A contractor who maintains road bridges has to examine their undersides: bearings, joints, cracks and paint. Scaffolding takes days and boats are often impossible. He needs a truck-mounted bridge inspection boom. It parks in one closed lane, takes two people over the fence and in under the deck, and lets them look over a whole strip from one setting. It then moves along with the crew still aboard. It works outdoors all year, on salted roads, and must show a changeable text warning to traffic behind.

It is built on the contractor's standard two-axle chassis cab: wheelbase 5550 mm, frame rails 850 mm across with their tops 940 mm above the road, 24 V, and a power take-off with an ISO 7653 pump flange. The rails may be drilled in their webs only.

The maker builds truck bodies and welded structures. He can machine weldments, but has no money for dies, moulds or casting patterns.

| Item | Target or limit |
|---|---|
| Volume | 10 a year |
| Working load | 300 kg, centred up to 5 m in under the deck |
| Far end of platform, from deck edge | at least 5.5 m |
| Platform floor below road | at least 3.5 m |
| Fence to pass over | 2.5 m high, outer face up to 2.5 m from the closed lane |
| Closed lane | 3.5 m |
| On the road, without mirrors | 2.5 m wide, 4.0 m high |
| Mass ready for the road | 13 t; axles 6.0 t front, 8.4 t rear |
| Moving with crew aboard | grades up to 7 % |
| Guard rails (EN 280) | 1.10 m above the floor |
| Engine and electrics dead | crew can still be brought back |
| Price aim without chassis | 250,000 euro |

---

**What the fence and the deck edge ask for**

Three cases size the structure. Link masses are estimates until weighed.

- Tipping: arm, column, platform and crew weigh about 2.5 t. At full outreach, with the boom about 11° up, they hang on average 3.53 m outside the feet: 2.5 × 9.81 × 3.53 = 87 kN m.
- Twist: with the platform along the road, 300 kg at 6.0 m from its pivot gives 17.7 kN m. The platform's own weight brings this to about 27 kN m, which twists arm and boom.
- Lifting: about 157 kN m at the boom's foot, with the boom level and fully out.

**Design decisions**

1. **A walkway, not a basket.** A 100 kg basket on a jointed arm would still load its root with 0.4 t × 9.81 × 6.0 m = 23.5 kN m, and the crew would have to steer to every spot. On a walkway they walk the strip. It is 6061 and 5052 aluminium, because each 100 kg out there adds about 3.7 kN m of tipping.

2. **The walkway extends by 2.5 m.** On the road it lies 21.5° off the truck's length, beside the boom. A rigid one at that angle would add 2500 × sin 21.5° = 0.92 m of width.
   - Four stainless track rollers run in its channel chords. With 300 kg 1.95 m beyond the front pair and 0.8 m between pairs, the rear pair holds about 7 kN from the load alone.
   - An orbital motor drives it by sprocket and chain with 450 N m / 0.097 m = 4.6 kN.
   - The extension's side frames pass the fixed ones with 27.5 mm of room and are closed with mesh.

3. **A three-stage column.** A rigid one for this depth would be 6.2 m long. Three nested boxes close to 3.1 m, and the first also slides 1.4 m up through its sleeve.
   - The stages are 8 mm S355. The smallest, 186 × 266, sees 27 kN m / 529 cm³ = 51 MPa in bending, and about 9 MPa more because the platform hangs 380 mm outboard of it.
   - Its pads stay 745 mm apart at full stroke: 36 kN on two pads, about 3.3 MPa.
   - Each box leaves 15 mm a side for a 13 mm pad, a 1.5 mm shim and 0.5 mm of play. Stock tubes don't nest to that, so the boxes are folded from plate.

4. **Two cylinders at the knee.** The column must stay plumb through 60° of boom lift, then lie down for the road: about 130° in all. One cylinder on a 0.46 m lever, with its base 1.15 m from the knee pin, would have to grow from 0.72 to 1.55 m to keep even 0.19 m of lever at both ends. A plain cylinder can't double its length. A rocker therefore splits the job. The upper cylinder levels it, with at least 192 × 0.24 = 46 kN m. The lower one tilts arm and column, with at least 368 × 0.2 = 74 kN m.

5. **A telescopic boom of closed boxes.** The telescope lets the column clear wide footways.
   - The inner boom, 234 × 292 with 8 mm webs and 15 mm flanges, takes the twist at 27 kN m / (2 × 0.0626 m² × 8 mm) = 27 MPa. With one flange missing, simple torsion would exceed 1000 MPa. Head and arm are closed with inner plates for the same reason.
   - Fully out, about 95 kN m over 0.72 m presses the tail pads on the outer boom's roof with 132 kN, so that roof is 20 mm thick.
   - The 125 mm lift cylinder gives 258 kN × 0.69 m = 178 kN m with the boom level, against 157.
   - The foot pin runs in two bronze bushes, 70 × 50, 270 mm apart. Lifting puts about 115 kN on each, and the twist adds 27 kN m / 0.27 m = 100 kN at right angles: 152 kN, or 44 MPa.

6. **Bought worm slewing gearboxes.** An own ring and pinion would need a gear cutter and would hang on its brake alone; a worm also locks itself. The turret's gearbox is rated at 270 kN m tilting, against about 150. It turns with 16.4 kN m; a 7 % slope asks about 10. The platform's twin-worm unit holds 100 kN m tilting.

7. **Oil and current cross the turret in a rotary union.** The left girder runs right under the slew axis, 6 mm below the union, so a hose loop has no room. Energy chains carry the hoses along boom and column, and the extension's cable.

8. **Feet on rollers, run out on the right only.** With the right feet in, about 8.4 t of truck and turret would hold 82 kN m against 100. Run out 550 mm, they hold about 127 against 87. The boom works over the right side, so the left feet are fixed. That saves two beams and their cylinders, for the price.
   - One roller is driven: 1300 N m / 0.11 m = 11.8 kN. A 7 % grade takes 8.1 kN.
   - Two rollers on a diagonal have spring brakes: 2 × 1900 / 0.11 = 34.5 kN.

9. **A subframe that resists twist.** Two 100 × 300 girders, deck and belly plates form a closed box, so the cab's weight helps to hold the turret down. Folded plates bolt it to the rail webs with M16.

10. **Return without power.** Pump, 24 V rescue pump and hand pump feed the same valve banks, whose sections have hand levers. Tilt and fold have only sealed overrides, because they could tip the crew out. Holding valves hold the cylinders, worms the two slews, and a spring brake the extension. Four load pins weigh the walkway wherever the load stands.

**How it is made, ten a year**

- Booms, stages, turret, arm: S355, laser-cut, folded and MAG-welded. Pivot bosses are bored in line after welding; the 25 mm slewing seats are faced to 23.
- Subframe, beams, legs, walkway tubes: sawn hollow section, welded.
- Pins: 42CrMo4, turned and plated. Bushes: turned bronze.
- Wear pads: one pattern in 98 places, milled from cast PA6 plate. 980 a year don't pay for a mould.
- Roller cores: turned C45 with ground journals, in sealed spherical roller bearings.
- Bought: cylinders, slewing gearboxes, motors, pumps, valves, union, energy chains, sensors, controllers, LED modules for the rear sign.

**Order of assembly**

1. Weld the subframe, machine the ring seat, paint.
2. Fit beams, legs and rollers. Fit the pump to the chassis, then lower the subframe on, shim and bolt.
3. Add bumper, ladder, sign, tank, valves and cabinet.
4. Bolt down slewing gearbox and turret, then slide in the union.
5. Nest the booms; pin on boom and lift cylinder.
6. Fit rocker, arm with column, and their cylinders.
7. Hang hanger, rotator and portal; slide in the walkway and fit its load pins.
8. Lay hoses and cables, bleed, calibrate, proof-load.

For service, the union lifts out with the turret in place. Pads are reshimmed from outside at the sleeve and at the mouths of the boxes; tail pads need the box drawn. The main and knee pins have grease nipples in their ends.

**Check against the brief**

The model that follows doesn't yet have stronger saddle plates, hard stops for the slews, a second fixing for the track strips, longer rail posts, or the hose sleeve's clamps and edging, all named below. They hold up its release, and so does the buyer's answer on the fence.

- Volume: open until a supplier confirms the 106 × 45 × 9.5 chord channel from stock, or the chord is redrawn round one that is; no other shop step needs a die, mould or pattern.
- Load: 300 kg at 6.0 m from the pivot, 5.37 m in from the deck edge with 0.1 m between edge and column: met on the sums, but missed at the saddle plates' corners; proof test to follow.
- Far end: 6.05 m in, with the same room: met.
- Depth and fence together: with the boom at 25° and the fence 2.5 m out, the fixed floor reaches 4.03 m below the road, the extension's floor 3.93 m, and the knee clears 2.99 m: met at work. Carried over that fence with the crew aboard and the column plumb, the walkway's underside is less than 2 m above the road: missed. A longer boom would cure it but cost tipping margin, so the buyer must first say: may the crew board where the fence is lower or closer, and creep from there, no farther than the hand pump can bring them back?
- Lane: 3.17 m over left mirror and right feet: met.
- Road size: 2.47 m wide, 3.975 m high: met as drawn, but only 25 mm remain in height for welding, springs and tyres, so the first truck must be measured.
- Mass and axle loads: to be tested on the scales; the mass is estimated at about 11.5 t, the front axle's load at up to 5.5 t.
- 7 % grade: to be tested. The drive has 3.7 kN left for rolling resistance, and one roller must find the grip.
- Rails: 1100 mm above both floors: met in nominal size, with nothing over for saw and weld tolerance; the posts must grow by that much. The fixed walkway's posts are 957 mm long, since its floor plate takes 3 mm of the height; 954 would leave 1097.
- Rescue: to be tested. Raising the third stage by hand takes 3.9 l / 25 cm³ = 155 strokes. Creeping back to a lower fence takes 630 cm³ / 25 cm³ / (π × 0.22 m) = 36 strokes a metre, and must be tried uphill too.
- Warning text: met by the 1040 × 700 LED sign.
- Chassis: met; the rails are drilled in their webs only, and the pump fits the given flange.
- Salt and weather: to be tested; paint, plating and sealed units serve it. The sign's case is open at the corners, where a bare board would corrode, so its controller is bought in a sealed IP67 box of its own.
- Price: not costed; bought parts, material and shop hours must be added up against the 250,000 euro. Fixed left feet, one pad pattern, stock section and bought drives serve it.

Weak spots, each open until its change or check is done:

- The left rear jack may keep only about 5 kN at full outreach, so the controllers judge the two left jacks together. Its load must be worked out again with weighed masses, wind and slope; if the foot can lift, the outreach must be cut.
- Local stress at the saddle plates' corners is estimated at 300 MPa in S355. Dress those welds and gauge them at the proof test. With only 355 / 300 = 1.18 to yield, the plates must first be thickened or their corners eased until the sums show 1.5 and the welds pass for fatigue; thicker plates add to the tipping load.
- The slews of turret and platform end by encoder, without a hard stop: missed. Both need stops that bear their drives' full torque and the blow of the moving boom: past its end the turret would carry the crew over the fixed left feet. That blow has to be worked out, and so has the place of the platform's stop, since two worms stand out beside its gearbox.
- The stainless tracks rely on their bond, with one bolt each. A loose strip could jam the extension with the crew out, so each needs a second fixing near its front end, and the bond a peel test after salt and frost.
- A hose sleeve passes the cut edges of head and arm. The head's hose holes are 110 mm wide, since 100 would leave it 3 mm at most and no room for edging. Lined clamps are to hold it clear, and glued rubber edging, 3 mm thick, to cover the edges; neither is in the model yet.

design.py (build123d, millimetres) builds the pieces and their assembly, and ends with product, the parts list, where each made piece names the folder of its shop programs. Its other words: bodies: what moves as one, the first standing still; joins: how the copies of a body hold; joints: a tree, each at 0 in the pose drawn; holds_by: the pair that keeps a setting, or hand, or load; stops: copies that meet at the end of a range; loops: pins that close a linkage; couples: gears, screws, belts and cables; cables: drawn only; order: each copy with the way it comes from, and how far; show: about six seconds of the product at work; yearly: how many are made in a year; spec: the ratings, loads, sizes and flows of such a product; drives: what moves each axis; tools: tool points with their payload; unit: two parts of one bought reducer or screw; tolerances: datums, sizes and fits that matter, by piece. Part 1 of 7:

FILE: design.py
"""Under-bridge inspection truck: turret, telescopic boom, levelled arm, three-stage column and a slewing, extending walkway."""
import functools
import math
import re
from collections import defaultdict, namedtuple

from build123d import *


Section = namedtuple("Section", "w h wall")
Pivot = namedtuple("Pivot", "at d grip keeper")  # place in its link, pin diameter, width over the fork, direction of the keeper
Ram = namedtuple("Ram", "bore rod outer stroke barrel pin base_eye rod_eye valve_at bar", defaults=[210])  # bar: the setting of its valve section; barrel: from the base pin to the gland's face
Slewing = namedtuple("Slewing", "inner outer bolts bolt height ratio worms")  # inner, outer: bolt circles

MOTOR_TORQUE, CREEP_TORQUE = 450, 1300
PAYLOAD = 300
PLAY = 0.2  # of a pin in its bosses, which are bored in line after welding
FACED_T = 23  # the slewing rings' seats: 25 mm plate, faced after welding
END_PLAY = 0.6  # of a pin, up to its circlip's groove
SIDE_PLAY = 0.5  # beside each bush's flange; hubs and bosses are faced after welding
BOX_PLAY = 2  # a side, between a welded box and what goes into or over it; shims of 0 to 4 are picked for it at assembly
PRESS, BEARING_PRESS = 0.09, 0.04  # of a bush in its seat, of a bearing on its journal
PAD_W, PAD_ENDS, PAD_T, PAD_PITCH = 50, (-45, 115), 13, 50  # wear pads, in a gap of 15; ends: from the middle of their bolts
SHIM_T = 1.5  # under each pad: picked from 0 to 3 at assembly, to leave 0.5 of play
PAD_FLOOR, PAD_POCKET_R, NUT_PLATE_T = 1.5, 12, 8  # the pocket for a pad's nut plate
BUSH_D, BUSH_OD, BUSH_L, HUB_OD, THRUST_T = 70, 85, 50, 130, 3
KEEPER_T, WASHER_T, HEAD_T, SMALL_PIN, SMALL_WASHER_T = 8, 4, 6, 35, 3
MAIN_GREASE, KNEE_GREASE = (74,), (35, 85)  # from a pin's ends to its grease holes
LEAST_R = {6: 10, 8: 12}  # the closest bends that these plates bear: the pads of the sliding boxes then lie near the webs
BOSS_OD = {50: 80, 60: 90, 70: 110}
KEEPER_BOLT = {50: 8, 60: 10, 70: 10}
KEY_W = {32: 10, 40: 12}  # DIN 6885
CIRCLIP = {35: (33, 1.5, 1.6), 50: (47, 2, 2.15), 60: (57, 2, 2.15), 70: (67, 2.5, 2.65)}  # DIN 471: groove, ring, slot
PITCH = {3: 0.5, 4: 0.7, 6: 1, 8: 1.25, 10: 1.5, 12: 1.75, 16: 2, 20: 2.5}
CLEAR = {4: 4.5, 6: 6.6, 8: 9, 10: 11, 12: 13.5, 16: 18, 20: 22}
HEXAGON = {6: (10, 4, 5.2), 8: (13, 5.3, 6.8), 10: (16, 6.4, 8.4), 12: (18, 7.5, 10.8), 16: (24, 10, 14.8), 20: (30, 12.5, 18)}  # flats, head, nut
SAE_A_PILOT, SAE_A_HOLES, MOTOR_SHAFT = 82.55, 106.4, 32  # SAE J744 flange A
ENCODER_SHAFT, ENCODER_FLAT = 12, 5
CARRIER_END, CARRIER_FLOOR, CARRIER_PITCH = (150, 100, 60), 10, 100  # end bracket of a hose carrier
CARRIER_BRACKET, CARRIER_BRACKET_L, CARRIER_OUT = Section(115, 60, 6), 310, 210
CHAIN_LINK, CHAIN_SEAM = 91, 3  # of the energy chains on boom and column

# Chassis cab
RAIL_X, RAIL_Z, RAIL_Y, RAIL_T = 425, (700, 940), (100, 8700), 8
AXLE_Y = (2100, 7650)
TYRE_D, TYRE_W, RIM_D, TRACK, TWIN = 840, 245, 495, 1900, 275  # 245/70 R19.5
FRONT_TYRE_D, FRONT_TYRE_W, ARCH_D = 895, 285, 1100  # 285/70 R19.5
CAB_Y, CAB_W, CAB_FLOOR, CAB_WAIST, CAB_EAVES, CAB_ROOF = (7100, 8950), 2160, 940, 1800, 2600, 2740
CAB_LEAN, CAB_RAKE = 60, 150
PUMP_AT, PUMP_BOLTS = (-120, 6900, 600), 80  # ISO 7653 flange

# Subframe and deck
DECK_Z, DECK_T, DECK_W, DECK_Y, DECK_PANEL = 1240, 4, 2300, 700, 1450
GIRDER, BEARER, SIDE_RAIL = Section(100, 300, 6), Section(50, 100, 4), Section(50, 150, 3)
FRAME_SHIM_T = 3  # between the chassis's rails and the plates that are bolted to them: picked from 0 to 6 at assembly
SUBFRAME_X, FRAME_GRIP = RAIL_X + FRAME_SHIM_T, 10 + FRAME_SHIM_T + RAIL_T
BELLY_W, BELLY_T, BELLY_DRAINS = 700, 4, (275, 700, 2820)
BEARER_Y = (790, 2150, 2970, 3600, 4325, 5050, 5775, 6410)
SHEAR_Y, SHEAR_PITCH, CHASSIS_BOLT_Z = (1000, 3050, 4700, 6150), 110, 820
SEAT, SEAT_T, PEDESTAL = 860, FACED_T, 330
GIRDER_END_W, GIRDER_END_T = 300, 20
REST, REST_Y, REST_POST_X = Section(60, 60, 3), (BEARER_Y[2], 3790), (810, 0, 375)  # to stay within the road width
HORN_L, TIP_L, HORN_PITCH, CRADLE_W, REST_PAD = 200, 110, 855, 1070, (90, 48, 20)
STOW_SLEW, STOW_BOOM, STOW_SLOPE, STOW_STAGE, STOW_SKEW = 94, 10, 10.5, 690, 17.5  # on the road: turret, boom and column from level, first stage, walkway from the boom
KNEE_REST, BUFFER_PITCH, BUFFER_H, REST_PLATE_T = 100, 254, 25, 15  # the head lies on its buffers this far under the knee pin
REST_POST, REST_YOKE_H, REST_YOKE_T = Section(80, 80, 5), 140, 6
TANK, TANK_AT = (500, 360, 800), (-780, 5385)
CABINET, CABINET_AT = (400, 560, 150), (-880, 4690)
DECK_VALVES_AT, DIVERTER_AT, STABILIZER_VALVES_AT = (-890, 3950), (-710, 3950), (-800, 3590)
DC_PUMP_AT, CONTACTOR_AT = (-200, 5400), (-480, 4930)
DECK_HOLE_D, GLAND_D = 140, 20
DECK_HOLES = ((-800, 3770), (-560, 4760), (-770, 6025))  # for hoses and cables
DECK_STUB, DECK_ELBOW_R, DECK_HOSE_R = 25, 85, 275  # steel elbows take the large lines down through the deck; the hoses' bend under it

# Stabilizers
STABILIZER_Y, HOUSING, HOUSING_HALF = (600, 6600), Section(200, 300, 10), 910
BEAM_HOSE_X = -720
RIB_X, RIB_PITCH, RIB_T, RIB_OUT = 715, 85, 20, 20
RIB_TOP = 45
BEAM, BEAM_L, BEAM_OUT, BEAM_PINS = Section(150, 250, 12), 1400, 530, (-830, 600)
POST, POST_Z, POST_X = Section(180, 180, 8), (700, 1570), (-1000, 1535)
POST_COLLAR, POST_COLLAR_L, POST_BAND_H = Section(196, 196, 8), 120, 55
LEG, LEG_Z, JACK_OUT, JACK_PINS = Section(150, 150, 8), (280, 1150), 310, (1500, 360)
LEG_PAD, PEG, PEG_R, PEG_HOLE, PEG_OUT = (110, 90, 5), 20, 2, 27, 5  # square pegs hold the pads
GUIDE_COVER_T = 5  # its bolts end in the collar, short of the post
ROLLER_D, ROLLER_W, CORE_D, BAND_D, HOOD_W = 220, 290, 160, 172, 360
HOOD = ((-175, 160), (-110, 275), (110, 275), (175, 160))
FORK_X, FORK_T = 150, 15
FORK_FLANK = (166, 107)  # a cheek's half widths under the hood's flanks, to which it is welded
BEARING, BEARING_HOUSING, BEARING_BOLTS = (50, 90, 28), (150, 25), 130  # BS2-2210-2RS
SPIGOT, BEARING_SINK, NECK_D = (105, 14), 10, 60  # housing and bearing reach into the cheek
CREEP_X, CREEP_BOX, CREEP_BOLTS, CREEP_GUSSET = 360, Section(230, 180, 8), (112, 124), (130, 35)
CREEP_PIN_X, CREEP_PIN_D, COUPLING_HUB, CREEP_SHAFT, CREEP_PILOT = 262, 16, 80, 40, 125

# Tail
BUMPER, BUMPER_L, BUMPER_Z = Section(80, 150, 4), 2140, 550
MARKER, MARKER_X = (540, 130), 720
LAMP, LAMP_AT = (385, 155, 70), (657, 150, 762)
NUMBER_PLATE, NUMBER_PLATE_Z = (440, 220), 770
LADDER, LADDER_X, LADDER_Z, LADDER_FOOT, RUNGS = Section(30, 30, 2), (380, 895), (625, 1590), 110, (937, 1260, 1575)
HAND_PUMP_AT = (640, 270, 646)
SIGN, SIGN_AT, MODULE, SIGN_RIM = (1040, 700, 80), (-480, 485, 1290), 320, Section(30, 20, 2)
SIGN_CONTROLLER, SIGN_CONTROLLER_AT = (100, 70, 25), Pos(-100, 120, 2)
LID_PLAY = 4.5  # a case is this much smaller than its lid: two walls and room for paint

# Turret; outlines are (x, z) from the slew axis on top of the base plate
TURRET_AT, TURRET_BASE_D, TURRET_BASE_T = (-350, 1600), 810, FACED_T
TURRET_RING = Slewing(520, 740, 24, 20, 130, 104, 1)
CHEEK_Y, CHEEK_T = 175, 20
CHEEK = ((-305, 0), (335, 0), (335, 170), (-235, 992, 30), (-422, 985, 35), (-436, 610))
BOOM_PIVOT = Pivot((-280, 883), BUSH_D, 2 * (CHEEK_Y + CHEEK_T), -90)
LIFT_BASE = Pivot((132, 225), 60, BOOM_PIVOT.grip, -90)
HUB_L, EAR_T, LUG_TOP = 320, 15, -300

# Rotary union on the slew axis; heights are from the top of the turret's base plate
UNION_D, UNION_STEM_D, SLIP_RING_D, UNION_FLAT = 120, 70, 80, (-55, 44)  # the flat for the ports: x, half width
UNION_FOOT_Z, UNION_Z, SLIP_RING_TOP = -170, (-85, 110), 175
UNION_EARS, UNION_EAR_T, UNION_EAR_Z = (210, 90), 16, 60
UNION_BOLTS, UNION_DOWEL, UNION_DOWEL_HOLE, UNION_ROOM = (174, 54), (10, 12), 10.5, 5  # room: round the union, in the web's arch
UNION_ARM, UNION_ARM_PLAY, UNION_FORK = (160, 25, 20), 1, (120, 170, 90)  # the ring seat's fork: tips and root from the axis, width
UNION_PITCH, UNION_INLET_Z, UNION_OUTLET_Z = 50, -132, (35, -15, 75, 140)  # outlets: pressure, return, load signal, CAN cable
TURRET_PORT_ROWS = (-12, 28)  # in the back of the turret's valve bank, from its middle
UNION_STUB, UNION_ELBOW_R, UNION_HOSE_R = 25, 55, 300  # the straight at each port; the bends of the four lines' middle

# Booms; outlines are (along, up) from the foot pin
BOOM_ANGLE, BOOM_DROP, BOOM_OUT = 30, 251, 200
OUTER_BOOM, OUTER_BOOM_U, BOOM_COLLAR_L, BOOM_ROOF_T = Section(280, 338, 8), (-130, 1960), 160, 20
INNER_BOOM, INNER_BOOM_U, BOOM_FLANGE_T = Section(234, 292, 8), (70, 2700), 15
BOOM_PADS_U, TELESCOPE_PINS, TELESCOPE_DROP = (120, 1910), (-70, 1750), 35
BOOM_CARRIER_Y, BOOM_CARRIER_U, SHELF_W, SHELF_T = 255, (2090, 2560), -367, 6  # the carrier lies on a shelf along the forward side
BOOM_CHAIN_R, BOOM_CHAIN_RISE = 220, 7  # its loop stands over the boom's roof
LIFT_TIP = Pivot((1910, -526), 60, 336, 90)
LEVEL_BASE = Pivot((2310, -202), 50, INNER_BOOM.w, 0)
KNEE_AT, HEAD_T_SIDE = (3265, -845), 20
HEAD_SIDE = ((2640, -88), (2640, -300), (2500, -320), (2500, -400), (2440, -645, -250), (2712, -642), (3107, -932), (*KNEE_AT, 95), (3325, -395, -300), (2812, -118, 30))
HEAD_ROOF, HEAD_ROOF_T = ((2640, -100), (2822, -100), (3086, -636)), 10
HEAD_BELLY = ((2520, -402), (2630, -434), (2719, -635), (3095, -911))
HEAD_WEB, HEAD_WEB_T = ((2650, -462), (3135, -665), (3083, -895)), 8
HEAD_SLOT, HEAD_SLOT_R, HEAD_DRAIN_D, HEAD_DRAIN_BACK = (195, 700), 75, 16, 50  # along the roof's slope; from the belly's end

# Rocker and arm; outlines are (x, z) from the knee pin
ROCKER_Y, ROCKER_T, ROCKER_HUB_L, KNEE_BOSS_Y = 71.5, 12, 167, (87, 140.5)
LEVEL_TIP = Pivot((-35, 455), 50, 2 * (ROCKER_Y + ROCKER_T), -85)
TILT_BASE = Pivot((300, -115), 50, LEVEL_TIP.grip, 180)
TILT_TIP = Pivot((975, 105), 50, 416, 150)
ARM_SIDE = ((0, 0, 95), (140, 100, 200), (1095, 228), (1230, 330), (1230, 557), (1095, 557), (20, 600, -500))
ARM_PLAN, ARM_T, ARM_T_SIDE = ((105, 145), (865, 208)), 10, 20  # (x, half width inside) where the sides bend
ARM_ROOF, ARM_BELLY, ARM_SLOT = ((220, 60), (1095, 535)), ((170, -45), (1095, 270)), 210
ARM_DIAPHRAGM_AT = 530  # along the belly

# Column; heights are from the knee pin
COLUMN_X = 1255
COLUMN, COLUMN_Z = Section(320, 400, 6), (180, 1170)  # the sleeve on the arm
SECOND_OUT, THIRD_OUT = 1300, 390  # how far these stages stand out
FIRST_STAGE, FIRST_STAGE_Z = Section(278, 358, 8), (-1370, 1375)
SECOND_STAGE, SECOND_STAGE_Z = Section(232, 312, 8), (-1710 - SECOND_OUT, 1270 - SECOND_OUT)
THIRD_STAGE, THIRD_STAGE_Z = Section(186, 266, 8), (-1730 - SECOND_OUT - THIRD_OUT, 1005 - SECOND_OUT - THIRD_OUT)
COLLAR_L, COLLAR_T = 100, 8
FIRST_RAM_Y, RAM_SEAT_Z, INNER_RAM_Y, YOKE_DROP = 290, COLUMN_Z[1] - COLLAR_L, 55, 155
RAM_SEAT_ROOT, SEAT_GUSSET_H = 280, 320  # they spread the cylinder's load over the sleeve's wall, out to its corners
YOKE, CAP_PIN_HOLE = (90, 100), 60  # the cap's holes clear the pin, which bears in the first stage alone
OUTER_DUCT, OUTER_DUCT_AT, OUTER_DUCT_Z = Section(200, 150, 3), (440, 215), (SECOND_STAGE_Z[0] + COLLAR_L + 10, -835)
INNER_DUCT, INNER_DUCT_AT, INNER_DUCT_L = Section(140, 140, 3), (250, 220), 2600
DUCT_HEAD, DUCT_HEAD_L = Section(200, 100, 3), 230
COLUMN_CARRIER_AT, QUADRANT_AT, QUADRANT_R = (340, 545), (0, 1020), 165

# Foot and hanger; outlines are (x, z) from the fold pin
FOLD_X, FOOT_H, FOOT_PLATE_T, FOOT_T = 380, 780, 20, 15
FOOT_WEB_T, FOOT_NECK = 10, 200
FOLD_PIVOT = Pivot((0, 0), BUSH_D, BOOM_PIVOT.grip, 110)
FOLD_BASE = Pivot((197, 715), 60, BOOM_PIVOT.grip, 180)
FOLD_TIP = Pivot((197, 138), 60, 300, 215)
FOLD_RAM_Y, HANGER_DROP, HANGER_D, HANGER_T, ROTATOR_PLATE_T = 64.5, 320, 480, FACED_T, FACED_T
ROTATOR = Slewing(320, 450, 16, 16, 110, 85, 2)

# Platform; x along the walkway from the rotator's axis, z from the underside of the chords
WALK_W, RAIL_H, BAY, FIRST_POST, BAYS = 800, 1100, 760, 365, 5
CHORD, TRUSS, BRACE, MID_RAIL = Section(45, 106, 9.5), Section(40, 40, 3), Section(30, 20, 2), Section(20, 40, 2)
BRACE_ANGLE, MID_RAIL_Z, TOE_H, FLOOR_T = 35, 600, 150, 3
EXTENSION_TOP, EXTENSION_CHORD, EXTENSION_STROKE, GUIDE_ROLLER_X = 100, Section(40, 80, 4), 2500, (745, 1545)
TRACK_STRIP, TRACK_X, TRACK_BOLT = (35, 3), 560, 20
SIDE_PAD, SIDE_PAD_X, TRACK_PLAY = (36, 50, 40), (850, 4165), 1  # the pads are shimmed to this play where the track is tightest
EXTENSION_W = WALK_W - 2 * (CHORD.wall + SIDE_PAD[2] + SHIM_T + TRACK_PLAY)
FLOOR_CHAIN, FLOOR_CHAIN_LINK, FLOOR_CHAIN_R, FLOOR_CHAIN_END = Section(27, 45, 4), 45, 75, 60  # it lies on its side under the extension's floor
FLOOR_CHAIN_X, FLOOR_CHAIN_Y, CHAIN_GUIDE_X, CHAIN_GUIDE_OUT = (3455, 2110), 65, (900, 3485), 30  # its fixed and its moving end
EXTENSION_BAY, EXTENSION_BRACE_ANGLE, FRAME_W = 700, 30, 665  # over its side frames: they pass the fixed ones with 27.5 for the fingers
GATE_SLEEVE, GATE_SLEEVE_L, STRINGER_Y, APRON_T = Section(45, 45, 2), 100, 110, 3
DESK_PLATE, SAFETY_EDGE = (560, 150, 6), (25, 30)
SPROCKET_X, SPROCKET_TEETH, CHAIN_PITCH, CHAIN_Z = FIRST_POST + (BAYS - 0.5) * BAY, 24, 25.4, 30  # ISO 606 16B-1
SPROCKET_TIP_D, SPROCKET_W, GUARD_DEPTH = 206, 16, 180
RACK_PLAY = 2  # the chain lies this far over the sprocket's pitch circle, so that the teeth carry no weight
RAIL_SLEEVE, ROLLER_SLEEVE, RACK_SLEEVE = (27, 21, 27.1), (38, 30.2, 38.2), (12.7, 9.1, 12.8)  # outside, bore, hole
PORTAL_BEAM, PORTAL_POST, PORTAL_X, PORTAL_SIDE_T = Section(100, 150, 5), Section(60, 60, 4), 290, 8
PORTAL_GAP, WALK_SHIM_T = 6, 3  # a side, between portal and walkway; the shim is picked from 0 to 6 at assembly
PORTAL_W = WALK_W + 2 * PORTAL_GAP
LOAD_PIN_X, LOAD_PIN_D, LOAD_PIN_STUD, LOAD_PIN_FLANGE, LOAD_PIN_BOLTS = 450, 32, 20, 12, 70
VALVE_SHELF, VALVE_SHELF_AT = (185, 12), (227, 700)  # the crew's levers stand at the hip, between the end rails

LIFT_RAM = Ram(125, 90, 140, 790, 1335, 60, 330, 276, 330)
TELESCOPE_RAM = Ram(100, 56, 115, 1200, 1450, SMALL_PIN, 260, 214, 110)
LEVEL_RAM = Ram(110, 63, 127, 610, 823, 50, 140, 80, 300, 300)
TILT_RAM = Ram(125, 70, 140, 460, 645, 50, 80, 80, 400, 300)
FIRST_RAM = Ram(63, 45, 75, 1400, 1550, SMALL_PIN, 0, 108, 160)
SECOND_RAM = Ram(63, 35, 75, 1300, 1430, SMALL_PIN, 0, 258, 0)
THIRD_RAM = Ram(63, 35, 75, 1800, 1930, SMALL_PIN, 0, 212, 110)
FOLD_RAM = Ram(80, 45, 92, 345, 505, 60, 128, 128, 200)
JACK_RAM = Ram(80, 45, 92, 400, 700, SMALL_PIN, 160, 130, 80)
BEAM_RAM = Ram(50, 30, 60, 550, 820, SMALL_PIN, 276, 222, 110)

STEEL, MILD, PIN_STEEL, BRONZE = "structural steel S355", "mild steel S235", "alloy steel 42CrMo4", "phosphor bronze"
ALLOY, ALLOY_SHEET = "aluminium 6061-T6", "aluminium 5052-H32"
ORANGE, BLACK, GREY, YELLOW, ZINC = "#e2702a paint", "black paint", "light grey paint", "#e8b410 paint", "zinc steel"
X, Y, Z = Vector(1, 0, 0), Vector(0, 1, 0), Vector(0, 0, 1)
BOTH = (-1, 1)
UPWARD, DOWNWARD = (Align.CENTER, Align.CENTER, Align.MIN), (Align.CENTER, Align.CENTER, Align.MAX)
HERE, FLIP = Location(), Rot(180, 0, 0)


# ---------------------------------------------------------------- places

def facing(point, normal, x_dir=None):
    """A place on a face, with z pointing out of it."""
    return Plane(point, x_dir=x_dir or (Y if abs(Vector(normal).X) > 0.5 else X), z_dir=normal).location


def side(y):
    """Stands an (x, z) outline up, with its thickness running from y toward the rear."""
    return Pos(0, y, 0) * Plane.XZ.location


def sides(inner, t):
    return [side(-inner), side(inner + t)]


def across(x, y=0, z=0):
    """Stands a (y, z) outline or a section up, running from x to the right."""
    return Pos(x, y, z) * Plane.YZ.location


def sloping(a, b):
    """Lays a plate from the point a toward the point b, both (x, z)."""
    return Pos(a[0], 0, a[1]) * Rot(0, -math.degrees(math.atan2(b[1] - a[1], b[0] - a[0])), 0)


def grid(dx, dy, z=0, nx=2, ny=2):
    return [Pos(dx * (i - (nx - 1) / 2), dy * (j - (ny - 1) / 2), z) for i in range(nx) for j in range(ny)]


def pair(dx, z=0):
    return grid(dx, 0, z, 2, 1)


def circle_of(d, count, z=0, start=None):
    return [Rot(0, 0, (180 / count if start is None else start) + 360 * k / count) * Pos(d / 2, 0, z) for k in range(count)]


def on(places, inner):
    return [a * b for a in places for b in inner]


def seen_from(place, places):
    return on([place.inverse()], places)


def raised(places, z):
    return on(places, [Pos(0, 0, z)])


def behind(places, grip):
    """The far side of a grip, looking back: where the nut sits, or the head of a screw that comes from behind."""
    return on(places, [Pos(0, 0, -grip) * FLIP])


def toward(point, length, angle):
    return point[0] + length * math.cos(math.radians(angle)), point[1] + length * math.sin(math.radians(angle))


def spot(frame, *xyz):
    """A point of a link, (x, z) or (x, y, z), in the truck's frame."""
    return (frame * Pos(*(xyz if len(xyz) == 3 else (xyz[0], 0, xyz[1])))).position


def way_in(frame, way):
    return spot(frame, *way) - frame.position


def pin_place(pivot, hand=1):
    """Where a pin's keeper lies on the fork: on the forward side, or with hand -1 on the rear."""
    x, z = toward((0, 0), 1, pivot.keeper)
    return [facing((pivot.at[0], hand * pivot.grip / 2, pivot.at[1]), hand * Y, (x, 0, z))]


def ram_ends(base, tip, pin_axis):
    """The places of a cylinder's barrel and rod: z along the cylinder, y along its pins."""
    along = (Vector(tip) - Vector(base)).normalized()
    return [[facing(end, along, pin_axis.cross(along))] for end in (base, tip)]


def pad_places(section, z, way, on_sides, on_flanges, inside):
    """Wear pads round a box, inside or outside, bolted at z and reaching this way along it, at these offsets on its x faces and its y faces."""
    w, h = (size / 2 - section.wall * inside for size in section[:2])
    out = -1 if inside else 1
    return ([facing((s * w, k, z), s * out * X, way * s * out * Y) for s in BOTH for k in on_sides]
            + [facing((k, s * h, z), s * out * Y, -way * s * out * X) for s in BOTH for k in on_flanges])


def at_corners(section):
    """The offsets of pads that bear beside the corners of this box."""
    return [[s * (size / 2 - section.wall - LEAST_R[section.wall] - PAD_W / 2) for s in BOTH] for size in (section.h, section.w)]


def pad_bolts(pads, grip):
    return behind(on(pads, PAD_BOLTS), grip)


def grease_plugs(section, z):
    """Two pairs of screws in each face of a collar close the holes by which the slide is greased."""
    return on(pad_places(section, z, 1, (-50, 50), (-40, 40), False), pair(20))


def collar_of(section):
    return Section(section.w + 2 * COLLAR_T, section.h + 2 * COLLAR_T, COLLAR_T)


def collar_r(section):
    return LEAST_R[section.wall] + section.wall


def bend_radius(t):
    return 2.5 * t if t >= 6 else 1.5 * t


def ears(size, z=4):
    """The two bolts of a flanged box."""
    return pair(size[0] + 24, z)


def worm_places(ring):
    """The middles of a slewing gearbox's worms, with z toward their motors."""
    return [Rot(0, 0, 180 * k) * facing((ring.outer / 2 + 72, 0, ring.height / 2), Y) for k in range(ring.worms)]


def bank_length(sections):
    return 30 * (sections + 2)


def valve_feet(sections):
    return grid(bank_length(sections), 144, 8)


DECK_TOP = DECK_Z + DECK_T
SLEW = Pos(*TURRET_AT, DECK_Z + SEAT_T) * Rot(0, 0, 180)
TURRET = Pos(*TURRET_AT, DECK_Z + SEAT_T + TURRET_RING.height + TURRET_BASE_T)
BOOM = Pos(spot(TURRET, *BOOM_PIVOT.at)) * Rot(0, -BOOM_ANGLE, 0)
BOOM_TUBE = across(0, 0, -BOOM_DROP)
KNEE = Pos(spot(BOOM, *KNEE_AT))
MAST = KNEE * Pos(COLUMN_X, 0, 0)
FOLD = MAST * Pos(FOLD_X, 0, THIRD_STAGE_Z[0] - FOOT_PLATE_T - FOOT_H)
ROTATOR_SEAT = FOLD * Pos(0, 0, -HANGER_DROP - HANGER_T) * FLIP * Rot(0, 0, 90)
PLATFORM = FOLD * Pos(0, 0, -HANGER_DROP - HANGER_T - ROTATOR.height - ROTATOR_PLATE_T - RAIL_H) * Rot(0, 0, -90)
ROAD = Pos(0, 0, GUARD_DEPTH - PLATFORM.position.Z)  # the truck's frame: it stands on the bridge, this high over the lowest point of its hanging walkway
STOWED_KNEE = TURRET * Rot(0, 0, STOW_SLEW) * Pos(spot(HERE, *BOOM_PIVOT.at) + spot(Rot(0, -STOW_BOOM, 0), KNEE_AT[0] - BOOM_OUT, KNEE_AT[1]))
STOWED_FOLD = STOWED_KNEE * Pos(spot(Rot(0, STOW_SLOPE - 90, 0), *(FOLD.position - KNEE.position + (STOW_STAGE + SECOND_OUT + THIRD_OUT) * Z)))
STOWED_PLATFORM = STOWED_FOLD * FOLD.inverse() * PLATFORM * Rot(0, 0, STOW_SKEW - 90)
SIGN_BACK = Pos(SIGN_AT[0], 0, SIGN_AT[2]) * side(SIGN_AT[1])
HOUSINGS = [across(0, y, DECK_Z - HOUSING.h / 2) for y in STABILIZER_Y]
CORNERS = {f"{hand} {end}": Pos(x, y, 0) for hand, x in zip(("left", "right"), POST_X) for end, y in zip(("rear", "front"), STABILIZER_Y)}

BEAM_TAIL = POST_X[1] - POST.w / 2 - BEAM_L
PAD_BOLTS, BEAM_PAD_ROWS, BOOM_PAD_ROWS = grid(0, PAD_PITCH, 0, 1, 2), ((-70, 70), (-26, 26)), ((-100, 100), (-87, 87))
HOUSING_PADS = pad_places(HOUSING, RIB_X + RIB_PITCH + RIB_T / 2, -1, *BEAM_PAD_ROWS, True)
BEAM_PADS = pad_places(BEAM, 50, 1, *BEAM_PAD_ROWS, False)
QUARTERS = [Rot(0, 0, 90 * k) for k in range(4)]
LEG_PADS = on(QUARTERS, [Pos(0, 0, LEG_Z[1] - 50) * side(-LEG.h / 2)])
POST_PADS = on(QUARTERS, [Pos(0, 0, POST_Z[0] + POST_COLLAR_L / 2) * side(POST.h / 2 - POST.wall)])
BOOM_TOP = OUTER_BOOM.h / 2 - OUTER_BOOM.wall + BOOM_ROOF_T
OUTER_BOOM_PADS = pad_places(OUTER_BOOM, BOOM_PADS_U[1], -1, *BOOM_PAD_ROWS, True)
LUG_PADS, COLLAR_PADS, ROOF_PADS = OUTER_BOOM_PADS[0:4:2], OUTER_BOOM_PADS[1:4:2] + OUTER_BOOM_PADS[4:6], OUTER_BOOM_PADS[6:]
INNER_BOOM_PADS = pad_places(INNER_BOOM, BOOM_PADS_U[0], 1, *BOOM_PAD_ROWS, False)
COLUMN_PADS = [pad_places(COLUMN, z - s * COLLAR_L / 2, -s, *at_corners(FIRST_STAGE), True) for z, s in zip(COLUMN_Z, BOTH)]
FIRST_MOUTH_PADS = pad_places(FIRST_STAGE, FIRST_STAGE_Z[0] + COLLAR_L / 2, 1, *at_corners(SECOND_STAGE), True)
SECOND_MOUTH_PADS = pad_places(SECOND_STAGE, SECOND_STAGE_Z[0] + COLLAR_L / 2, 1, *at_corners(THIRD_STAGE), True)
SECOND_TAIL_PADS, THIRD_TAIL_PADS = (pad_places(box, z[1] - 50, -1, *at_corners(box), False) for box, z in ((SECOND_STAGE, SECOND_STAGE_Z), (THIRD_STAGE, THIRD_STAGE_Z)))
CAP, CAP_Z = collar_of(Section(FIRST_STAGE.w + 2 * BOX_PLAY, FIRST_STAGE.h + 2 * BOX_PLAY, 0)), FIRST_STAGE_Z[1] - COLLAR_L / 2
CAP_FACES, CAP_PATTERN = [facing((0, s * CAP.h / 2, CAP_Z + 15), s * Y, -s * X) for s in BOTH], on(pair(130), pair(60))
CAP_BOLTS = on(CAP_FACES, CAP_PATTERN)
SLEEVE_PLUGS, FIRST_PLUGS = grease_plugs(COLUMN, COLUMN_Z[1] - COLLAR_L / 2), grease_plugs(FIRST_STAGE, FIRST_STAGE_Z[0] + COLLAR_L / 2)
WALL_PLUGS = on([facing((-FIRST_STAGE.w / 2, 0, -760), -X)], pair(130))
YOKE_BOLT_Z = (25, 75)  # under the gland
SECOND_YOKE, THIRD_YOKE = ([facing((s * box.w / 2, y, z[1] - YOKE_DROP), s * X, s * Y) for s in BOTH]
                           for box, y, z in ((SECOND_STAGE, INNER_RAM_Y, SECOND_STAGE_Z), (THIRD_STAGE, -INNER_RAM_Y, THIRD_STAGE_Z)))
SECOND_YOKE_BOLTS, THIRD_YOKE_BOLTS = (on(yoke, [Pos(0, -dz) for dz in YOKE_BOLT_Z]) for yoke in (SECOND_YOKE, THIRD_YOKE))
FIRST_EYE, SECOND_EYE, THIRD_EYE = (0, FIRST_RAM_Y, CAP_Z), (0, INNER_RAM_Y, CAP_Z), (0, -INNER_RAM_Y, SECOND_STAGE_Z[1] - 195)

SHEAR_FACES = [facing((s * (SUBFRAME_X + 10), y, CHASSIS_BOLT_Z), s * X, s * Y) for s in BOTH for y in SHEAR_Y]
CHASSIS_BOLTS = on(SHEAR_FACES, pair(SHEAR_PITCH))
BUMPER_BOLT_Y = (200, 500)
BUMPER_FACES = [facing((s * (SUBFRAME_X + 10), y, CHASSIS_BOLT_Z), s * X, Z) for s in BOTH for y in BUMPER_BOLT_Y]
BUMPER_BOLTS = on(BUMPER_FACES, pair(SHEAR_PITCH))
BUMPER_PLACE = across(-BUMPER_L / 2, BUMPER.w / 2, BUMPER_Z)
BUMPER_TOP = BUMPER_Z + BUMPER.h / 2
MARKERS = [Pos(s * MARKER_X, 0, BUMPER_Z) * side(0) for s in BOTH]
MARKER_SCREWS = grid(225, 96, 2, 3, 2)
LAMPS = [Pos(s * LAMP_AT[0], 0, LAMP_AT[2]) * side(LAMP_AT[1]) for s in BOTH]
LAMP_BOLTS, REVERSING_LAMP = pair(300), Pos(0, -108, 0)
NUMBER_PLATES = [facing((0, RAIL_Y[0], NUMBER_PLATE_Z), -Y), facing((0, CAB_Y[1] + 60, 840), Y, -X)]
NUMBER_PLATE_BOLTS = on([Pos(0, 70, 0)], pair(280, 2))
LADDER_BOLTS = [facing((x - s * LADDER.w / 2, BUMPER.w / 2, LADDER_Z[0] + dz), -s * X) for x, s in zip(LADDER_X, BOTH) for dz in (20, 90)]
FORK_FACES = [facing((s * (FORK_X + FORK_T), 0, ROLLER_D / 2), s * X, s * Y) for s in BOTH]
BEARING_SCREWS = circle_of(BEARING_BOLTS, 4, 0, 0)[:3]
CREEP_FACE = facing((-CREEP_X, 0, ROLLER_D / 2), -X)
GUIDE_COVER = Pos(0, 0, POST_COLLAR_L / 2) * side(-POST_COLLAR.h / 2) * Rot(0, 0, 90)
MODULES = grid(MODULE, MODULE, 0, 3, 2)
MODULE_SCREWS = [Pos(s * 130, s * 130, 0) for s in BOTH]
SIGN_BOLTS = on([Pos(40, -200, 0)], grid(700, 180, 2))
SIGN_EYE = facing((50 - SIGN[0] / 2, (SIGN[1] - LID_PLAY) / 2, 27), Y)
DECK_SECTIONS, STABILIZER_SECTIONS, TURRET_SECTIONS, PORTAL_SECTIONS = 2, 6, 6, 4
DECK_VALVES, DIVERTER, STABILIZER_VALVES = Pos(*DECK_VALVES_AT, DECK_TOP), Pos(*DIVERTER_AT, DECK_TOP), Pos(*STABILIZER_VALVES_AT, DECK_TOP) * Rot(0, 0, 180)
TANK_FEET, DRAIN = grid(TANK[0] + 50, 480, 8), facing((-200, TANK[2] / 2 + 3, 25), Y)
SUCTION_PORTS = [facing((x, TANK[2] / 2 + 3, 85), Y) for x in (0, 160)]
SENSOR, CONVERTER, CONTROLLER, RECEIVER, STOP_BOX = (60, 50, 30), (110, 70, 35), (200, 130, 45), (130, 90, 50), (68, 68, 53)
CONTROL_BOX, PEDAL, DC_PUMP, HAND_PUMP, TANK_FITTING = (300, 120, 120), (100, 160, 50), (320, 130, 130), (160, 80, 110), (90, 90, 70)
CONTACTOR, REST_SWITCH = (90, 70, 60), (80, 50, 48)
CONVERTER_AT, TANK_PORTS = Pos(150, 120, 2), [Pos(-150, y, 0) for y in (-300, -140)]
FUSE_BOX, FUSE_BOX_AT = (120, 90, 50), facing((-700, 5000, 760), -Y)
CONTROLLERS, RECEIVER_AT = [Pos(0, y, 2) for y in (-130, 50)], Pos(0, 200, 2) * Rot(0, 0, 180)
WORM_HALF = 200  # from the worm's middle to the motor's flange
BOOM_SENSOR = facing((700, OUTER_BOOM.w / 2, -BOOM_DROP), Y)
COLUMN_SENSOR = facing((-COLUMN.w / 2, -80, 960), -X, Z)
HANGER_SENSOR = facing((185, 0, -HANGER_DROP), Z, Y)
CHASSIS_SENSOR = Pos(*TURRET_AT, DECK_Z + SEAT_T) * Rot(0, 0, 135) * Pos(0, -480)
QUADRANT = facing((QUADRANT_AT[0], -COLUMN.h / 2, QUADRANT_AT[1]), -Y)
QUADRANT_SCREWS = [Pos(*toward((0, 0), 100, angle)) for angle in (195, 250)]
CARRIER_BOLTS, CARRIER_SEAT = pair(CARRIER_PITCH), facing((0, 0, CARRIER_OUT), -Y, Z)
BOOM_BRACKET = facing((BOOM_CARRIER_U[1], BOOM_CARRIER_Y - CARRIER_OUT, INNER_BOOM.h / 2 - BOOM_DROP + CARRIER_BRACKET.h), Y)
COLUMN_BRACKET = facing((COLUMN_CARRIER_AT[0] - CARRIER_OUT, -COLUMN.h / 2 - COLLAR_T, COLUMN_CARRIER_AT[1]), X, Z)
SHELF_SEAT = facing((BOOM_CARRIER_U[0], BOOM_CARRIER_Y, SHELF_W), Z, -Y)
DUCT_MOUTH = Pos(*OUTER_DUCT_AT, OUTER_DUCT_Z[1] - DUCT_HEAD_L) * Pos(0, -(OUTER_DUCT.h + DUCT_HEAD.h) / 2)
DUCT_SEAT = facing((0, DUCT_HEAD.wall - DUCT_HEAD.h / 2, CARRIER_END[1] / 2), Y)
TURRET_WEB_X, TURRET_WEB_T = (-290, -30), 15
TURRET_VALVES = facing((TURRET_WEB_X[0], 0, 140), -X)
UNION_SEAT = facing((TURRET_WEB_X[1], 0, UNION_EAR_Z), X)
STATIONS = [FIRST_POST + BAY * k for k in range(BAYS + 1)]
WALK_X = (STATIONS[0] - TRUSS.w / 2, STATIONS[-1] + TRUSS.w / 2)
EXTENSION_STATIONS = [STATIONS[-1] - EXTENSION_BAY * k for k in range(BAYS, -1, -1)]
EXTENSION_X = (EXTENSION_STATIONS[0] - TRUSS.w / 2, WALK_X[1])
POST_H, EXTENSION_POST_H = RAIL_H + FLOOR_T - CHORD.h - TRUSS.h, RAIL_H + FLOOR_T - TRUSS.h  # both handrails stand RAIL_H above their floor plates
GATE_Z = MID_RAIL_Z + 100 + MID_RAIL.h / 2
GATE_LIFT = EXTENSION_TOP + EXTENSION_POST_H - GATE_Z - GATE_SLEEVE_L
FRAME_Y, FRAME_INSIDE = (FRAME_W - TRUSS.w) / 2, FRAME_W - 2 * TRUSS.w
LOAD_PIN_Z = (CHORD.h / 2, RAIL_H + FLOOR_T - TRUSS.h / 2)
CHORD_PINS, RAIL_PINS = ([facing((LOAD_PIN_X, s * (PORTAL_W / 2 + PORTAL_SIDE_T), z), s * Y) for s in BOTH] for z in LOAD_PIN_Z)
PORTAL_VALVES, PORTAL_BUTTON = Pos(VALVE_SHELF_AT[0], 0, VALVE_SHELF_AT[1] + VALVE_SHELF[1]) * Rot(0, 0, -90), Pos(220, 40)
CONSOLE = Pos(EXTENSION_STATIONS[1] + EXTENSION_BAY / 2, (FRAME_INSIDE - DESK_PLATE[1]) / 2, GATE_Z + DESK_PLATE[2])  # the operator rides on the extension
CONSOLE_BOX, CONSOLE_STOP = Pos(-60, 0, 0), Pos(200, 0, 0)
PEDAL_AT = Pos(CONSOLE.position.X, 200, EXTENSION_TOP + FLOOR_T)
SPROCKET_R = CHAIN_PITCH / 2 / math.sin(math.pi / SPROCKET_TEETH)
SPROCKET = facing((SPROCKET_X, 0, CHAIN_Z - SPROCKET_R), Y)
GUARD = Pos(SPROCKET_X, -10)
GUARD_BOLTS = pair(300, FLOOR_T)
MOTOR_PLATE_Y, SWITCH_X = 50, (GUIDE_ROLLER_X[0], GUIDE_ROLLER_X[1] + EXTENSION_STROKE)
LIMIT_SWITCHES = [facing((x, -WALK_W / 2, CHORD.h / 2), -Y, -X) for x in SWITCH_X]  # each sees a guide roller at one end of its travel
GUIDE_ROLLERS = [facing((x, s * EXTENSION_W / 2, CHORD.h / 2), s * Y) for x in GUIDE_ROLLER_X for s in BOTH]
STOP_X = (GUIDE_ROLLER_X[0] - 70, GUIDE_ROLLER_X[1] + EXTENSION_STROKE + 70)
END_STOPS = [[facing((x, s * (WALK_W / 2 - CHORD.wall), CHORD.h / 2), -s * Y) for s in BOTH] for x in STOP_X]
RACK_BOLTS = [Pos(x, 0, EXTENSION_TOP + FLOOR_T) for x in EXTENSION_STATIONS]
TRACK_IN = CHORD.wall + TRACK_STRIP[0] / 2  # from the chord's outer face to the middle of its strips
TRACK_BOLTS = [facing((TRACK_X + TRACK_BOLT, s * (WALK_W / 2 - TRACK_IN), z), up * Z, -s * Y) for z, up in zip((0, CHORD.h), BOTH) for s in BOTH]
TAIL_PADS = [facing((SIDE_PAD_X[0], s * EXTENSION_W / 2, CHORD.h / 2), s * Y) for s in BOTH]
MOUTH_PADS = [facing((SIDE_PAD_X[1], s * (WALK_W / 2 - CHORD.wall), CHORD.h / 2), -s * Y) for s in BOTH]
# Two wear pads over the walkway's last bearer carry the extension's chords. Each lies on two shims, picked to leave 1 of play
FLOOR_PADS = [facing((WALK_X[1] - PAD_ENDS[1], s * ((EXTENSION_W - PAD_W) / 2 - TRACK_PLAY), FLOOR_T), Z, -Y) for s in BOTH]
SIDE_PAD_BOLTS, FLOOR_CHAIN_BOLTS = grid(0, 28, 0, 1, 2), on([Pos(FLOOR_CHAIN_END / 2, 0)], pair(36))
CHAIN_GUIDE_Y = (FLOOR_CHAIN_Y - CHAIN_GUIDE_OUT, FLOOR_CHAIN_Y + 2 * FLOOR_CHAIN_R + CHAIN_GUIDE_OUT)
CHAIN_GUIDES = [across(CHAIN_GUIDE_X[0], y, EXTENSION_TOP - TRUSS.h - MID_RAIL.h / 2) for y in CHAIN_GUIDE_Y]
FIXED_CHAIN_END = Pos(FLOOR_CHAIN_X[0], FLOOR_CHAIN_Y, FLOOR_T)
MOVING_CHAIN_END = facing((FLOOR_CHAIN_X[1], CHAIN_GUIDE_Y[1] - MID_RAIL.w / 2, 32), -Y)
FLOOR_GLAND, EXTENSION_GLAND = facing((3570, 85, 0), -Z), Pos(2260, 270, EXTENSION_TOP + FLOOR_T)

LIFT_ENDS = ram_ends(spot(TURRET, *LIFT_BASE.at), spot(BOOM, *LIFT_TIP.at), -Y)
TELESCOPE_ENDS = ram_ends(*(spot(BOOM, u, -BOOM_DROP - TELESCOPE_DROP) for u in TELESCOPE_PINS), -Y)
LEVEL_ENDS = ram_ends(spot(BOOM, *LEVEL_BASE.at), spot(KNEE, *LEVEL_TIP.at), -Y)
TILT_ENDS = ram_ends(spot(KNEE, *TILT_BASE.at), spot(KNEE, *TILT_TIP.at), Y)
FIRST_ENDS = ram_ends(spot(MAST, 0, FIRST_RAM_Y, RAM_SEAT_Z + 15 - FIRST_RAM.barrel), spot(MAST, *FIRST_EYE), -X)
SECOND_ENDS = ram_ends(spot(MAST, 0, INNER_RAM_Y, SECOND_STAGE_Z[1] - YOKE_DROP - SECOND_RAM.barrel), spot(MAST, *SECOND_EYE), -X)
THIRD_ENDS = ram_ends(spot(MAST, 0, -INNER_RAM_Y, THIRD_STAGE_Z[1] - YOKE_DROP - THIRD_RAM.barrel), spot(MAST, *THIRD_EYE), X)
FOLD_ENDS = ram_ends(spot(FOLD, *FOLD_BASE.at), spot(FOLD, *FOLD_TIP.at), Y)
JACK_ENDS = ram_ends(*((0, 0, z) for z in JACK_PINS), X)
BEAM_ENDS = ram_ends(*((0, 0, x) for x in BEAM_PINS), Y)
LIFT_OUT, LEVEL_OUT, TILT_OUT, FOLD_OUT = 402, 254, 3, 3  # how far these rods stand out of their strokes

# ---------------------------------------------------------------- features

def outline(*corners):
    """A polygon, counter-clockwise; a corner's third figure rounds it."""
    with BuildSketch() as sketch:
        Polygon(*[c[:2] for c in corners], align=None)
        for x, y, *radius in corners:
            if radius:
                fillet(sketch.vertices().sort_by_distance((x, y, 0))[0], radius[0])
    return sketch.sketch


def lobes(*corners):
    """The outline, counter-clockwise, through corners (x, y) and round circles (x, y, radius); a negative radius makes a hollow."""
    corners = [(*c, 0)[:3] for c in corners]
    runs = []
    for a, b in zip(corners, corners[1:] + corners[:1]):
        out = math.degrees(math.atan2(b[1] - a[1], b[0] - a[0]) - math.asin((b[2] - a[2]) / math.dist(a[:2], b[:2]))) - 90
        runs.append((Vector(toward(a, a[2], out)), Vector(toward(b, b[2], out)), b[2]))
    with BuildSketch() as sketch:
        with BuildLine():
            for (start, end, radius), following in zip(runs, runs[1:] + runs[:1]):
                Line(start, end)
                if radius:
                    TangentArc(end, following[0], tangent=end - start)
        make_face()
    return sketch.sketch


@functools.cache
def rect(x0, x1, y0, y1, radius=0):
    with BuildSketch() as sketch:
        with Locations(((x0 + x1) / 2, (y0 + y1) / 2)):
            if radius:
                RectangleRounded(x1 - x0, y1 - y0, radius)
            else:
                Rectangle(x1 - x0, y1 - y0)
    return sketch.sketch


def centred(w, h, *radius):
    return rect(-w / 2, w / 2, -h / 2, h / 2, *radius)


def disc(d, x=0, y=0):
    with BuildSketch() as sketch:
        with Locations((x, y)):
            Circle(d / 2)
    return sketch.sketch


def plate(shape, t, *windows):
    with BuildPart() as part:
        extrude(shape, t, dir=Z)
        for window in windows:
            extrude(window, t, dir=Z, mode=Mode.SUBTRACT)
    return part.part


def folded(path, t, z0, z1, r=None):
    """Sheet bent along a path of its middle, with inside radius r, from z0 to z1."""
    r, points = r or bend_radius(t), [Vector(p) for p in path]
    runs = [(b - a).normalized() for a, b in zip(points, points[1:])]
    left, right = [], []
    for point, before, after in zip(points, runs[:1] + runs, runs + runs[-1:]):
        mitre, turn = Z.cross(before + after) * (t / 2 / (1 + before.dot(after))), before.cross(after).Z
        for edge, hand in ((left, 1), (right, -1)):
            corner = point + hand * mitre
            edge.append((corner.X, corner.Y, *([r + t * (hand * turn < 0)] if abs(turn) > 1e-9 else [])))
    with BuildPart() as part:
        extrude(Pos(0, 0, z0) * outline(*right, *left[::-1]), z1 - z0, dir=Z)
    return part.part


def trough(w, h, t, z0, z1, r=None):
    """A channel w wide outside, with its back on y = 0 and its legs up to y = h."""
    x = (w - t) / 2
    return folded([(-x, h), (-x, t / 2), (x, t / 2), (x, h)], t, z0, z1, r)


def half_box(section, z0, z1, r=None, tips=0):
    """The part of a box that lies beyond x = tips."""
    x, y = (section.w - section.wall) / 2, (section.h - section.wall) / 2
    return folded([(tips, -y), (x, -y), (x, y), (tips, y)], section.wall, z0, z1, r)


def box_channel(section, z0, z1, r=None):
    """Three sides of a column's box."""
    return half_box(section, z0, z1, r or LEAST_R[section.wall], section.wall - section.w / 2)


def box_lid(section, z0, z1):
    """The flat fourth side of a column's box."""
    with BuildPart() as part:
        extrude(across(-section.w / 2) * rect(-section.h / 2, section.h / 2, z0, z1), section.wall, dir=X)
    return part.part


def tray(w, h, depth, t):
    """A floor with four flanges and relieved corners."""
    relief = bend_radius(t) + 2 * t
    ends = side(0) * trough(w, depth, t, relief - h / 2, h / 2 - relief)
    flanks = across(0) * trough(h, depth, t, relief - w / 2, w / 2 - relief)
    with BuildPart() as part:
        add(ends)
        add(flanks)
    return part.part


def lid_screws(w, h, z):
    return on([facing((s * w / 2, 0, z), s * X) for s in BOTH], pair(0.6 * h))


def tube(section, length):
    """Cold-formed hollow section along z."""
    w, h, wall = section
    return plate(centred(w, h, 2 * wall), length, centred(w - 2 * wall, h - 2 * wall, wall))


def tube_cap(section):
    return plate(centred(section.w, section.h, 2 * section.wall), section.wall)


def inset_cap(section):
    """Leaves a ledge for the fillet weld."""
    return tube_cap(Section(section.w - section.wall, section.h - section.wall, section.wall))


def turned(*profile):
    """A profile of (diameter, z), revolved about z."""
    with BuildPart() as part:
        with BuildSketch(Plane.XZ):
            Polygon(*[(d / 2, z) for d, z in profile], align=None)
        revolve(axis=Axis.Z)
    return part.part


def ring(outer, bore, length, c=1):
    return turned((bore + 2 * c, 0), (outer - 2 * c, 0), (outer, c), (outer, length - c), (outer - 2 * c, length), (bore + 2 * c, length), (bore, length - c), (bore, c))


def block(x0, x1, y0, y1, z0, z1, r=0):
    with BuildPart() as part:
        with Locations(((x0 + x1) / 2, (y0 + y1) / 2, (z0 + z1) / 2)):
            Box(abs(x1 - x0), abs(y1 - y0), abs(z1 - z0))
        if r:
            fillet(part.edges(), r)
    return part.part


def rod(d, a, b):
    a, b = Vector(a), Vector(b)
    with BuildPart() as part:
        with BuildSketch(Plane(a, z_dir=b - a)):
            Circle(d / 2)
        extrude(amount=(b - a).length)
    return part.part


def stub(d, z0, z1):
    return rod(d, (0, 0, z0), (0, 0, z1))


def joined(*features, less=(), within=None):
    with BuildPart() as part:
        add(list(features))
        if within:
            add(within, mode=Mode.INTERSECT)
        if less:
            add(less, mode=Mode.SUBTRACT)
    return part.part


def mirrored(shape, plane):
    with BuildPart() as part:
        add(shape)
        mirror(about=plane, mode=Mode.REPLACE)
    return part.part


def drill(shape, places, d, depth):
    with BuildPart() as part:
        add(shape)
        with Locations(*places):
            Cylinder(d / 2, depth, align=DOWNWARD, mode=Mode.SUBTRACT)
    part.part.threads = getattr(shape, "threads", [])
    return part.part


def threaded(shape, places, d, depth, male=False, pitch=None):
    listed = [{"male": male, "d": d, "pitch": pitch or PITCH[d], "from": list(p.position), "to": list(spot(p, 0, -depth))} for p in places]
    shape.threads = getattr(shape, "threads", []) + listed
    return shape


def tap(shape, places, d, depth, pitch=None):
    return threaded(drill(shape, places, d, depth), places, d, depth, pitch=pitch)


def keeper_reach(d):
    return BOSS_OD[d] / 2 + 20


def pivot_plate(shape, t, pivots, *windows):
    """A fork's plate: at each pivot the hole for its boss and the thread for its keeper's bolt."""
    part = plate(shape, t, *windows, *[disc(BOSS_OD[p.d], *p.at) for p in pivots])
    return tap(part, [Pos(*toward(p.at, keeper_reach(p.d), p.keeper), t) for p in pivots], KEEPER_BOLT[pivots[0].d], t)


def pad_holes(shape, pads, grip):
    return drill(shape, pad_bolts(pads, grip), CLEAR[8], grip)


def cross_hole(shape, point, axis, grip, d=SMALL_PIN):
    """The hole for a headed pin, through both walls."""
    return drill(shape, [facing(Vector(point) + axis * (grip / 2), axis)], d, grip)


# ---------------------------------------------------------------- the list of pieces

PIECES = {}


def piece(remark="", **entry):
    """Enters a piece under its function's name, and builds it once."""
    def enter(make):
        cached = functools.cache(make)
        cached.title = re.sub(r"\bm(?=\d)", "M", make.__name__[5:].replace("_", " ").capitalize()) + remark
        PIECES[cached.title] = dict(entry) if "bought" in entry else {"folder": make.__name__[5:], **entry}
        return cached
    return enter


def made(material=STEEL, finish=ORANGE):
    return piece(material=material, finish=finish)


def bought(what, finish, kg, material="steel", **more):
    return piece(bought=what, finish=finish, grams=round(kg * 1000), material=material, **more)


def standard(what):
    return piece(bought=what, finish=ZINC)


def locked(what):
    """The truck shakes: its screws are set with medium-strength thread lock."""
    return piece(", thread lock", bought=what, finish=ZINC)


def patched(what):
    """The small screws are bought with a nylon patch to DIN 267-28: thread lock would crack the lamps and cases that they hold."""
    return piece(", nylon patch", bought=what, finish=ZINC)


# ---------------------------------------------------------------- standard parts

def hexagon(flats, height):
    with BuildPart() as part:
        with BuildSketch():
            RegularPolygon(flats / 2, 6, major_radius=False)
        extrude(amount=height)
    return part.part


def bolt(d, length):
    return joined(hexagon(*HEXAGON[d][:2]), stub(d, -length, 0))


def cap_screw(d, length, key):
    return joined(stub(1.5 * d, 0, d), stub(d, -length, 0), less=[Pos(0, 0, d / 2) * hexagon(key, d)])


def pan_screw(d, length, head, height):
    return turned((0, -length), (d, -length), (d, 0), (head, 0), (head, height / 2), (0.6 * head, height), (0, height))


def lock_nut(d):
    flats, _, height = HEXAGON[d]
    return joined(hexagon(flats, height), stub(0.9 * flats, height, height + 0.3 * d), less=[stub(d, 0, 2 * d)])


def circlip(d):
    groove, t, _ = CIRCLIP[d]
    return plate(disc(1.25 * groove), t, disc(groove), rect(-2.5, 2.5, -d, 0))


@patched("ISO4017 M6x12")
def make_bolt_m6x12():
    return bolt(6, 12)


@patched("ISO4017 M6x16")
def make_bolt_m6x16():
    return bolt(6, 16)


@patched("ISO4017 M6x20")
def make_bolt_m6x20():
    return bolt(6, 20)


@patched("ISO4017 M6x25")
def make_bolt_m6x25():
    return bolt(6, 25)


@patched("ISO4017 M6x30")
def make_bolt_m6x30():
    return bolt(6, 30)


@patched("ISO4017 M6x55")
def make_bolt_m6x55():
    return bolt(6, 55)


@locked("ISO4017 M8x16")
def make_bolt_m8x16():
    return bolt(8, 16)


@locked("ISO4017 M8x20")
def make_bolt_m8x20():
    return bolt(8, 20)


@locked("ISO4017 M8x25")
def make_bolt_m8x25():
    return bolt(8, 25)


@locked("ISO4017 M8x30")
def make_bolt_m8x30():
    return bolt(8, 30)


@locked("ISO4017 M8x45")
def make_bolt_m8x45():
    return bolt(8, 45)


@locked("ISO4017 M8x55")
def make_bolt_m8x55():
    return bolt(8, 55)


@locked("ISO4017 M10x16")
def make_bolt_m10x16():
    return bolt(10, 16)


@locked("ISO4017 M10x20")
def make_bolt_m10x20():
    return bolt(10, 20)


@locked("ISO4017 M10x25")
def make_bolt_m10x25():
    return bolt(10, 25)


@locked("ISO4017 M10x40")
def make_bolt_m10x40():
    return bolt(10, 40)


@locked("ISO4017 M12x40")
def make_bolt_m12x40():
    return bolt(12, 40)


@locked("ISO4017 M16x40")
def make_bolt_m16x40():
    return bolt(16, 40)


@locked("ISO4017 M16x45")
def make_bolt_m16x45():
    return bolt(16, 45)


@locked("ISO4762 M12x30")
def make_cap_screw_m12x30():
    return cap_screw(12, 30, 10)


@locked("ISO4762 M16x50")
def make_cap_screw_m16x50():
    return cap_screw(16, 50, 14)


@locked("ISO4762 M16x100")
def make_cap_screw_m16x100():
    return cap_screw(16, 100, 14)


@locked("ISO4762 M20x60")
def make_cap_screw_m20x60():
    return cap_screw(20, 60, 17)


@locked("ISO4762 M20x120")
def make_cap_screw_m20x120():
    return cap_screw(20, 120, 17)


@standard("ISO7040 M6")
def make_lock_nut_m6():
    return lock_nut(6)


@standard("ISO7040 M10")
def make_lock_nut_m10():
    return lock_nut(10)


@standard("ISO7040 M12")
def make_lock_nut_m12():
    return lock_nut(12)


@standard("ISO7040 M16")
def make_lock_nut_m16():
    return lock_nut(16)


@standard("ISO7040 M20")
def make_lock_nut_m20():
    return lock_nut(20)


@bought("lifting eye bolt DIN 580 M16", ZINC, 0.28)
def make_eye_bolt():
    ring = Pos(0, 0, 30.5) * Rot(90, 0, 0) * Torus(24.5, 7)
    return threaded(joined(ring, stub(35, 0, 13), stub(16, -27, 0), less=[plate(disc(80), -5, disc(16))]), [HERE], 16, 27, True)


@standard("TAPPING 4.8x13")
def make_tapping_screw():
    return pan_screw(4.8, 13, 9.1, 4)


@patched("ISO7045 M4x8")
def make_pan_screw_m4x8():
    return pan_screw(4, 8, 8, 3.1)


@bought("shaft circlip DIN 471 35 x 1.5", ZINC, 0.004, "spring steel")
def make_circlip_35():
    return circlip(35)


@bought("shaft circlip DIN 471 50 x 2", ZINC, 0.01, "spring steel")
def make_circlip_50():
    return circlip(50)


@bought("shaft circlip DIN 471 60 x 2", ZINC, 0.013, "spring steel")
def make_circlip_60():
    return circlip(60)


@bought("shaft circlip DIN 471 70 x 2.5", ZINC, 0.022, "spring steel")
def make_circlip_70():
    return circlip(70)


@bought("slotted spring pin ISO 8752 16 x 80", "blackened steel", 0.08, "spring steel")
def make_drive_spring_pin():
    """Drawn nearly as it sits; free, it is 16.5 across"""
    return plate(disc(CREEP_PIN_D + 0.1), COUPLING_HUB, disc(10), rect(0, CREEP_PIN_D, -1.5, 1.5))


@locked("ISO4026 M12x30")
def make_set_screw():
    return joined(stub(12, -30, 0), less=[Pos(0, 0, -6) * hexagon(6, 6)])


@bought("straight lubricating nipple, thread M10 x 1", ZINC, 0.006)
def make_grease_nipple():
    body = turned((2, -5.5), (10, -5.5), (10, 0), (5, 3), (5, 6), (6.5, 8), (4.5, 10.5), (2, 10.5))
    return threaded(joined(body, hexagon(11, 3)), [HERE], 10, 5.5, True, 1)
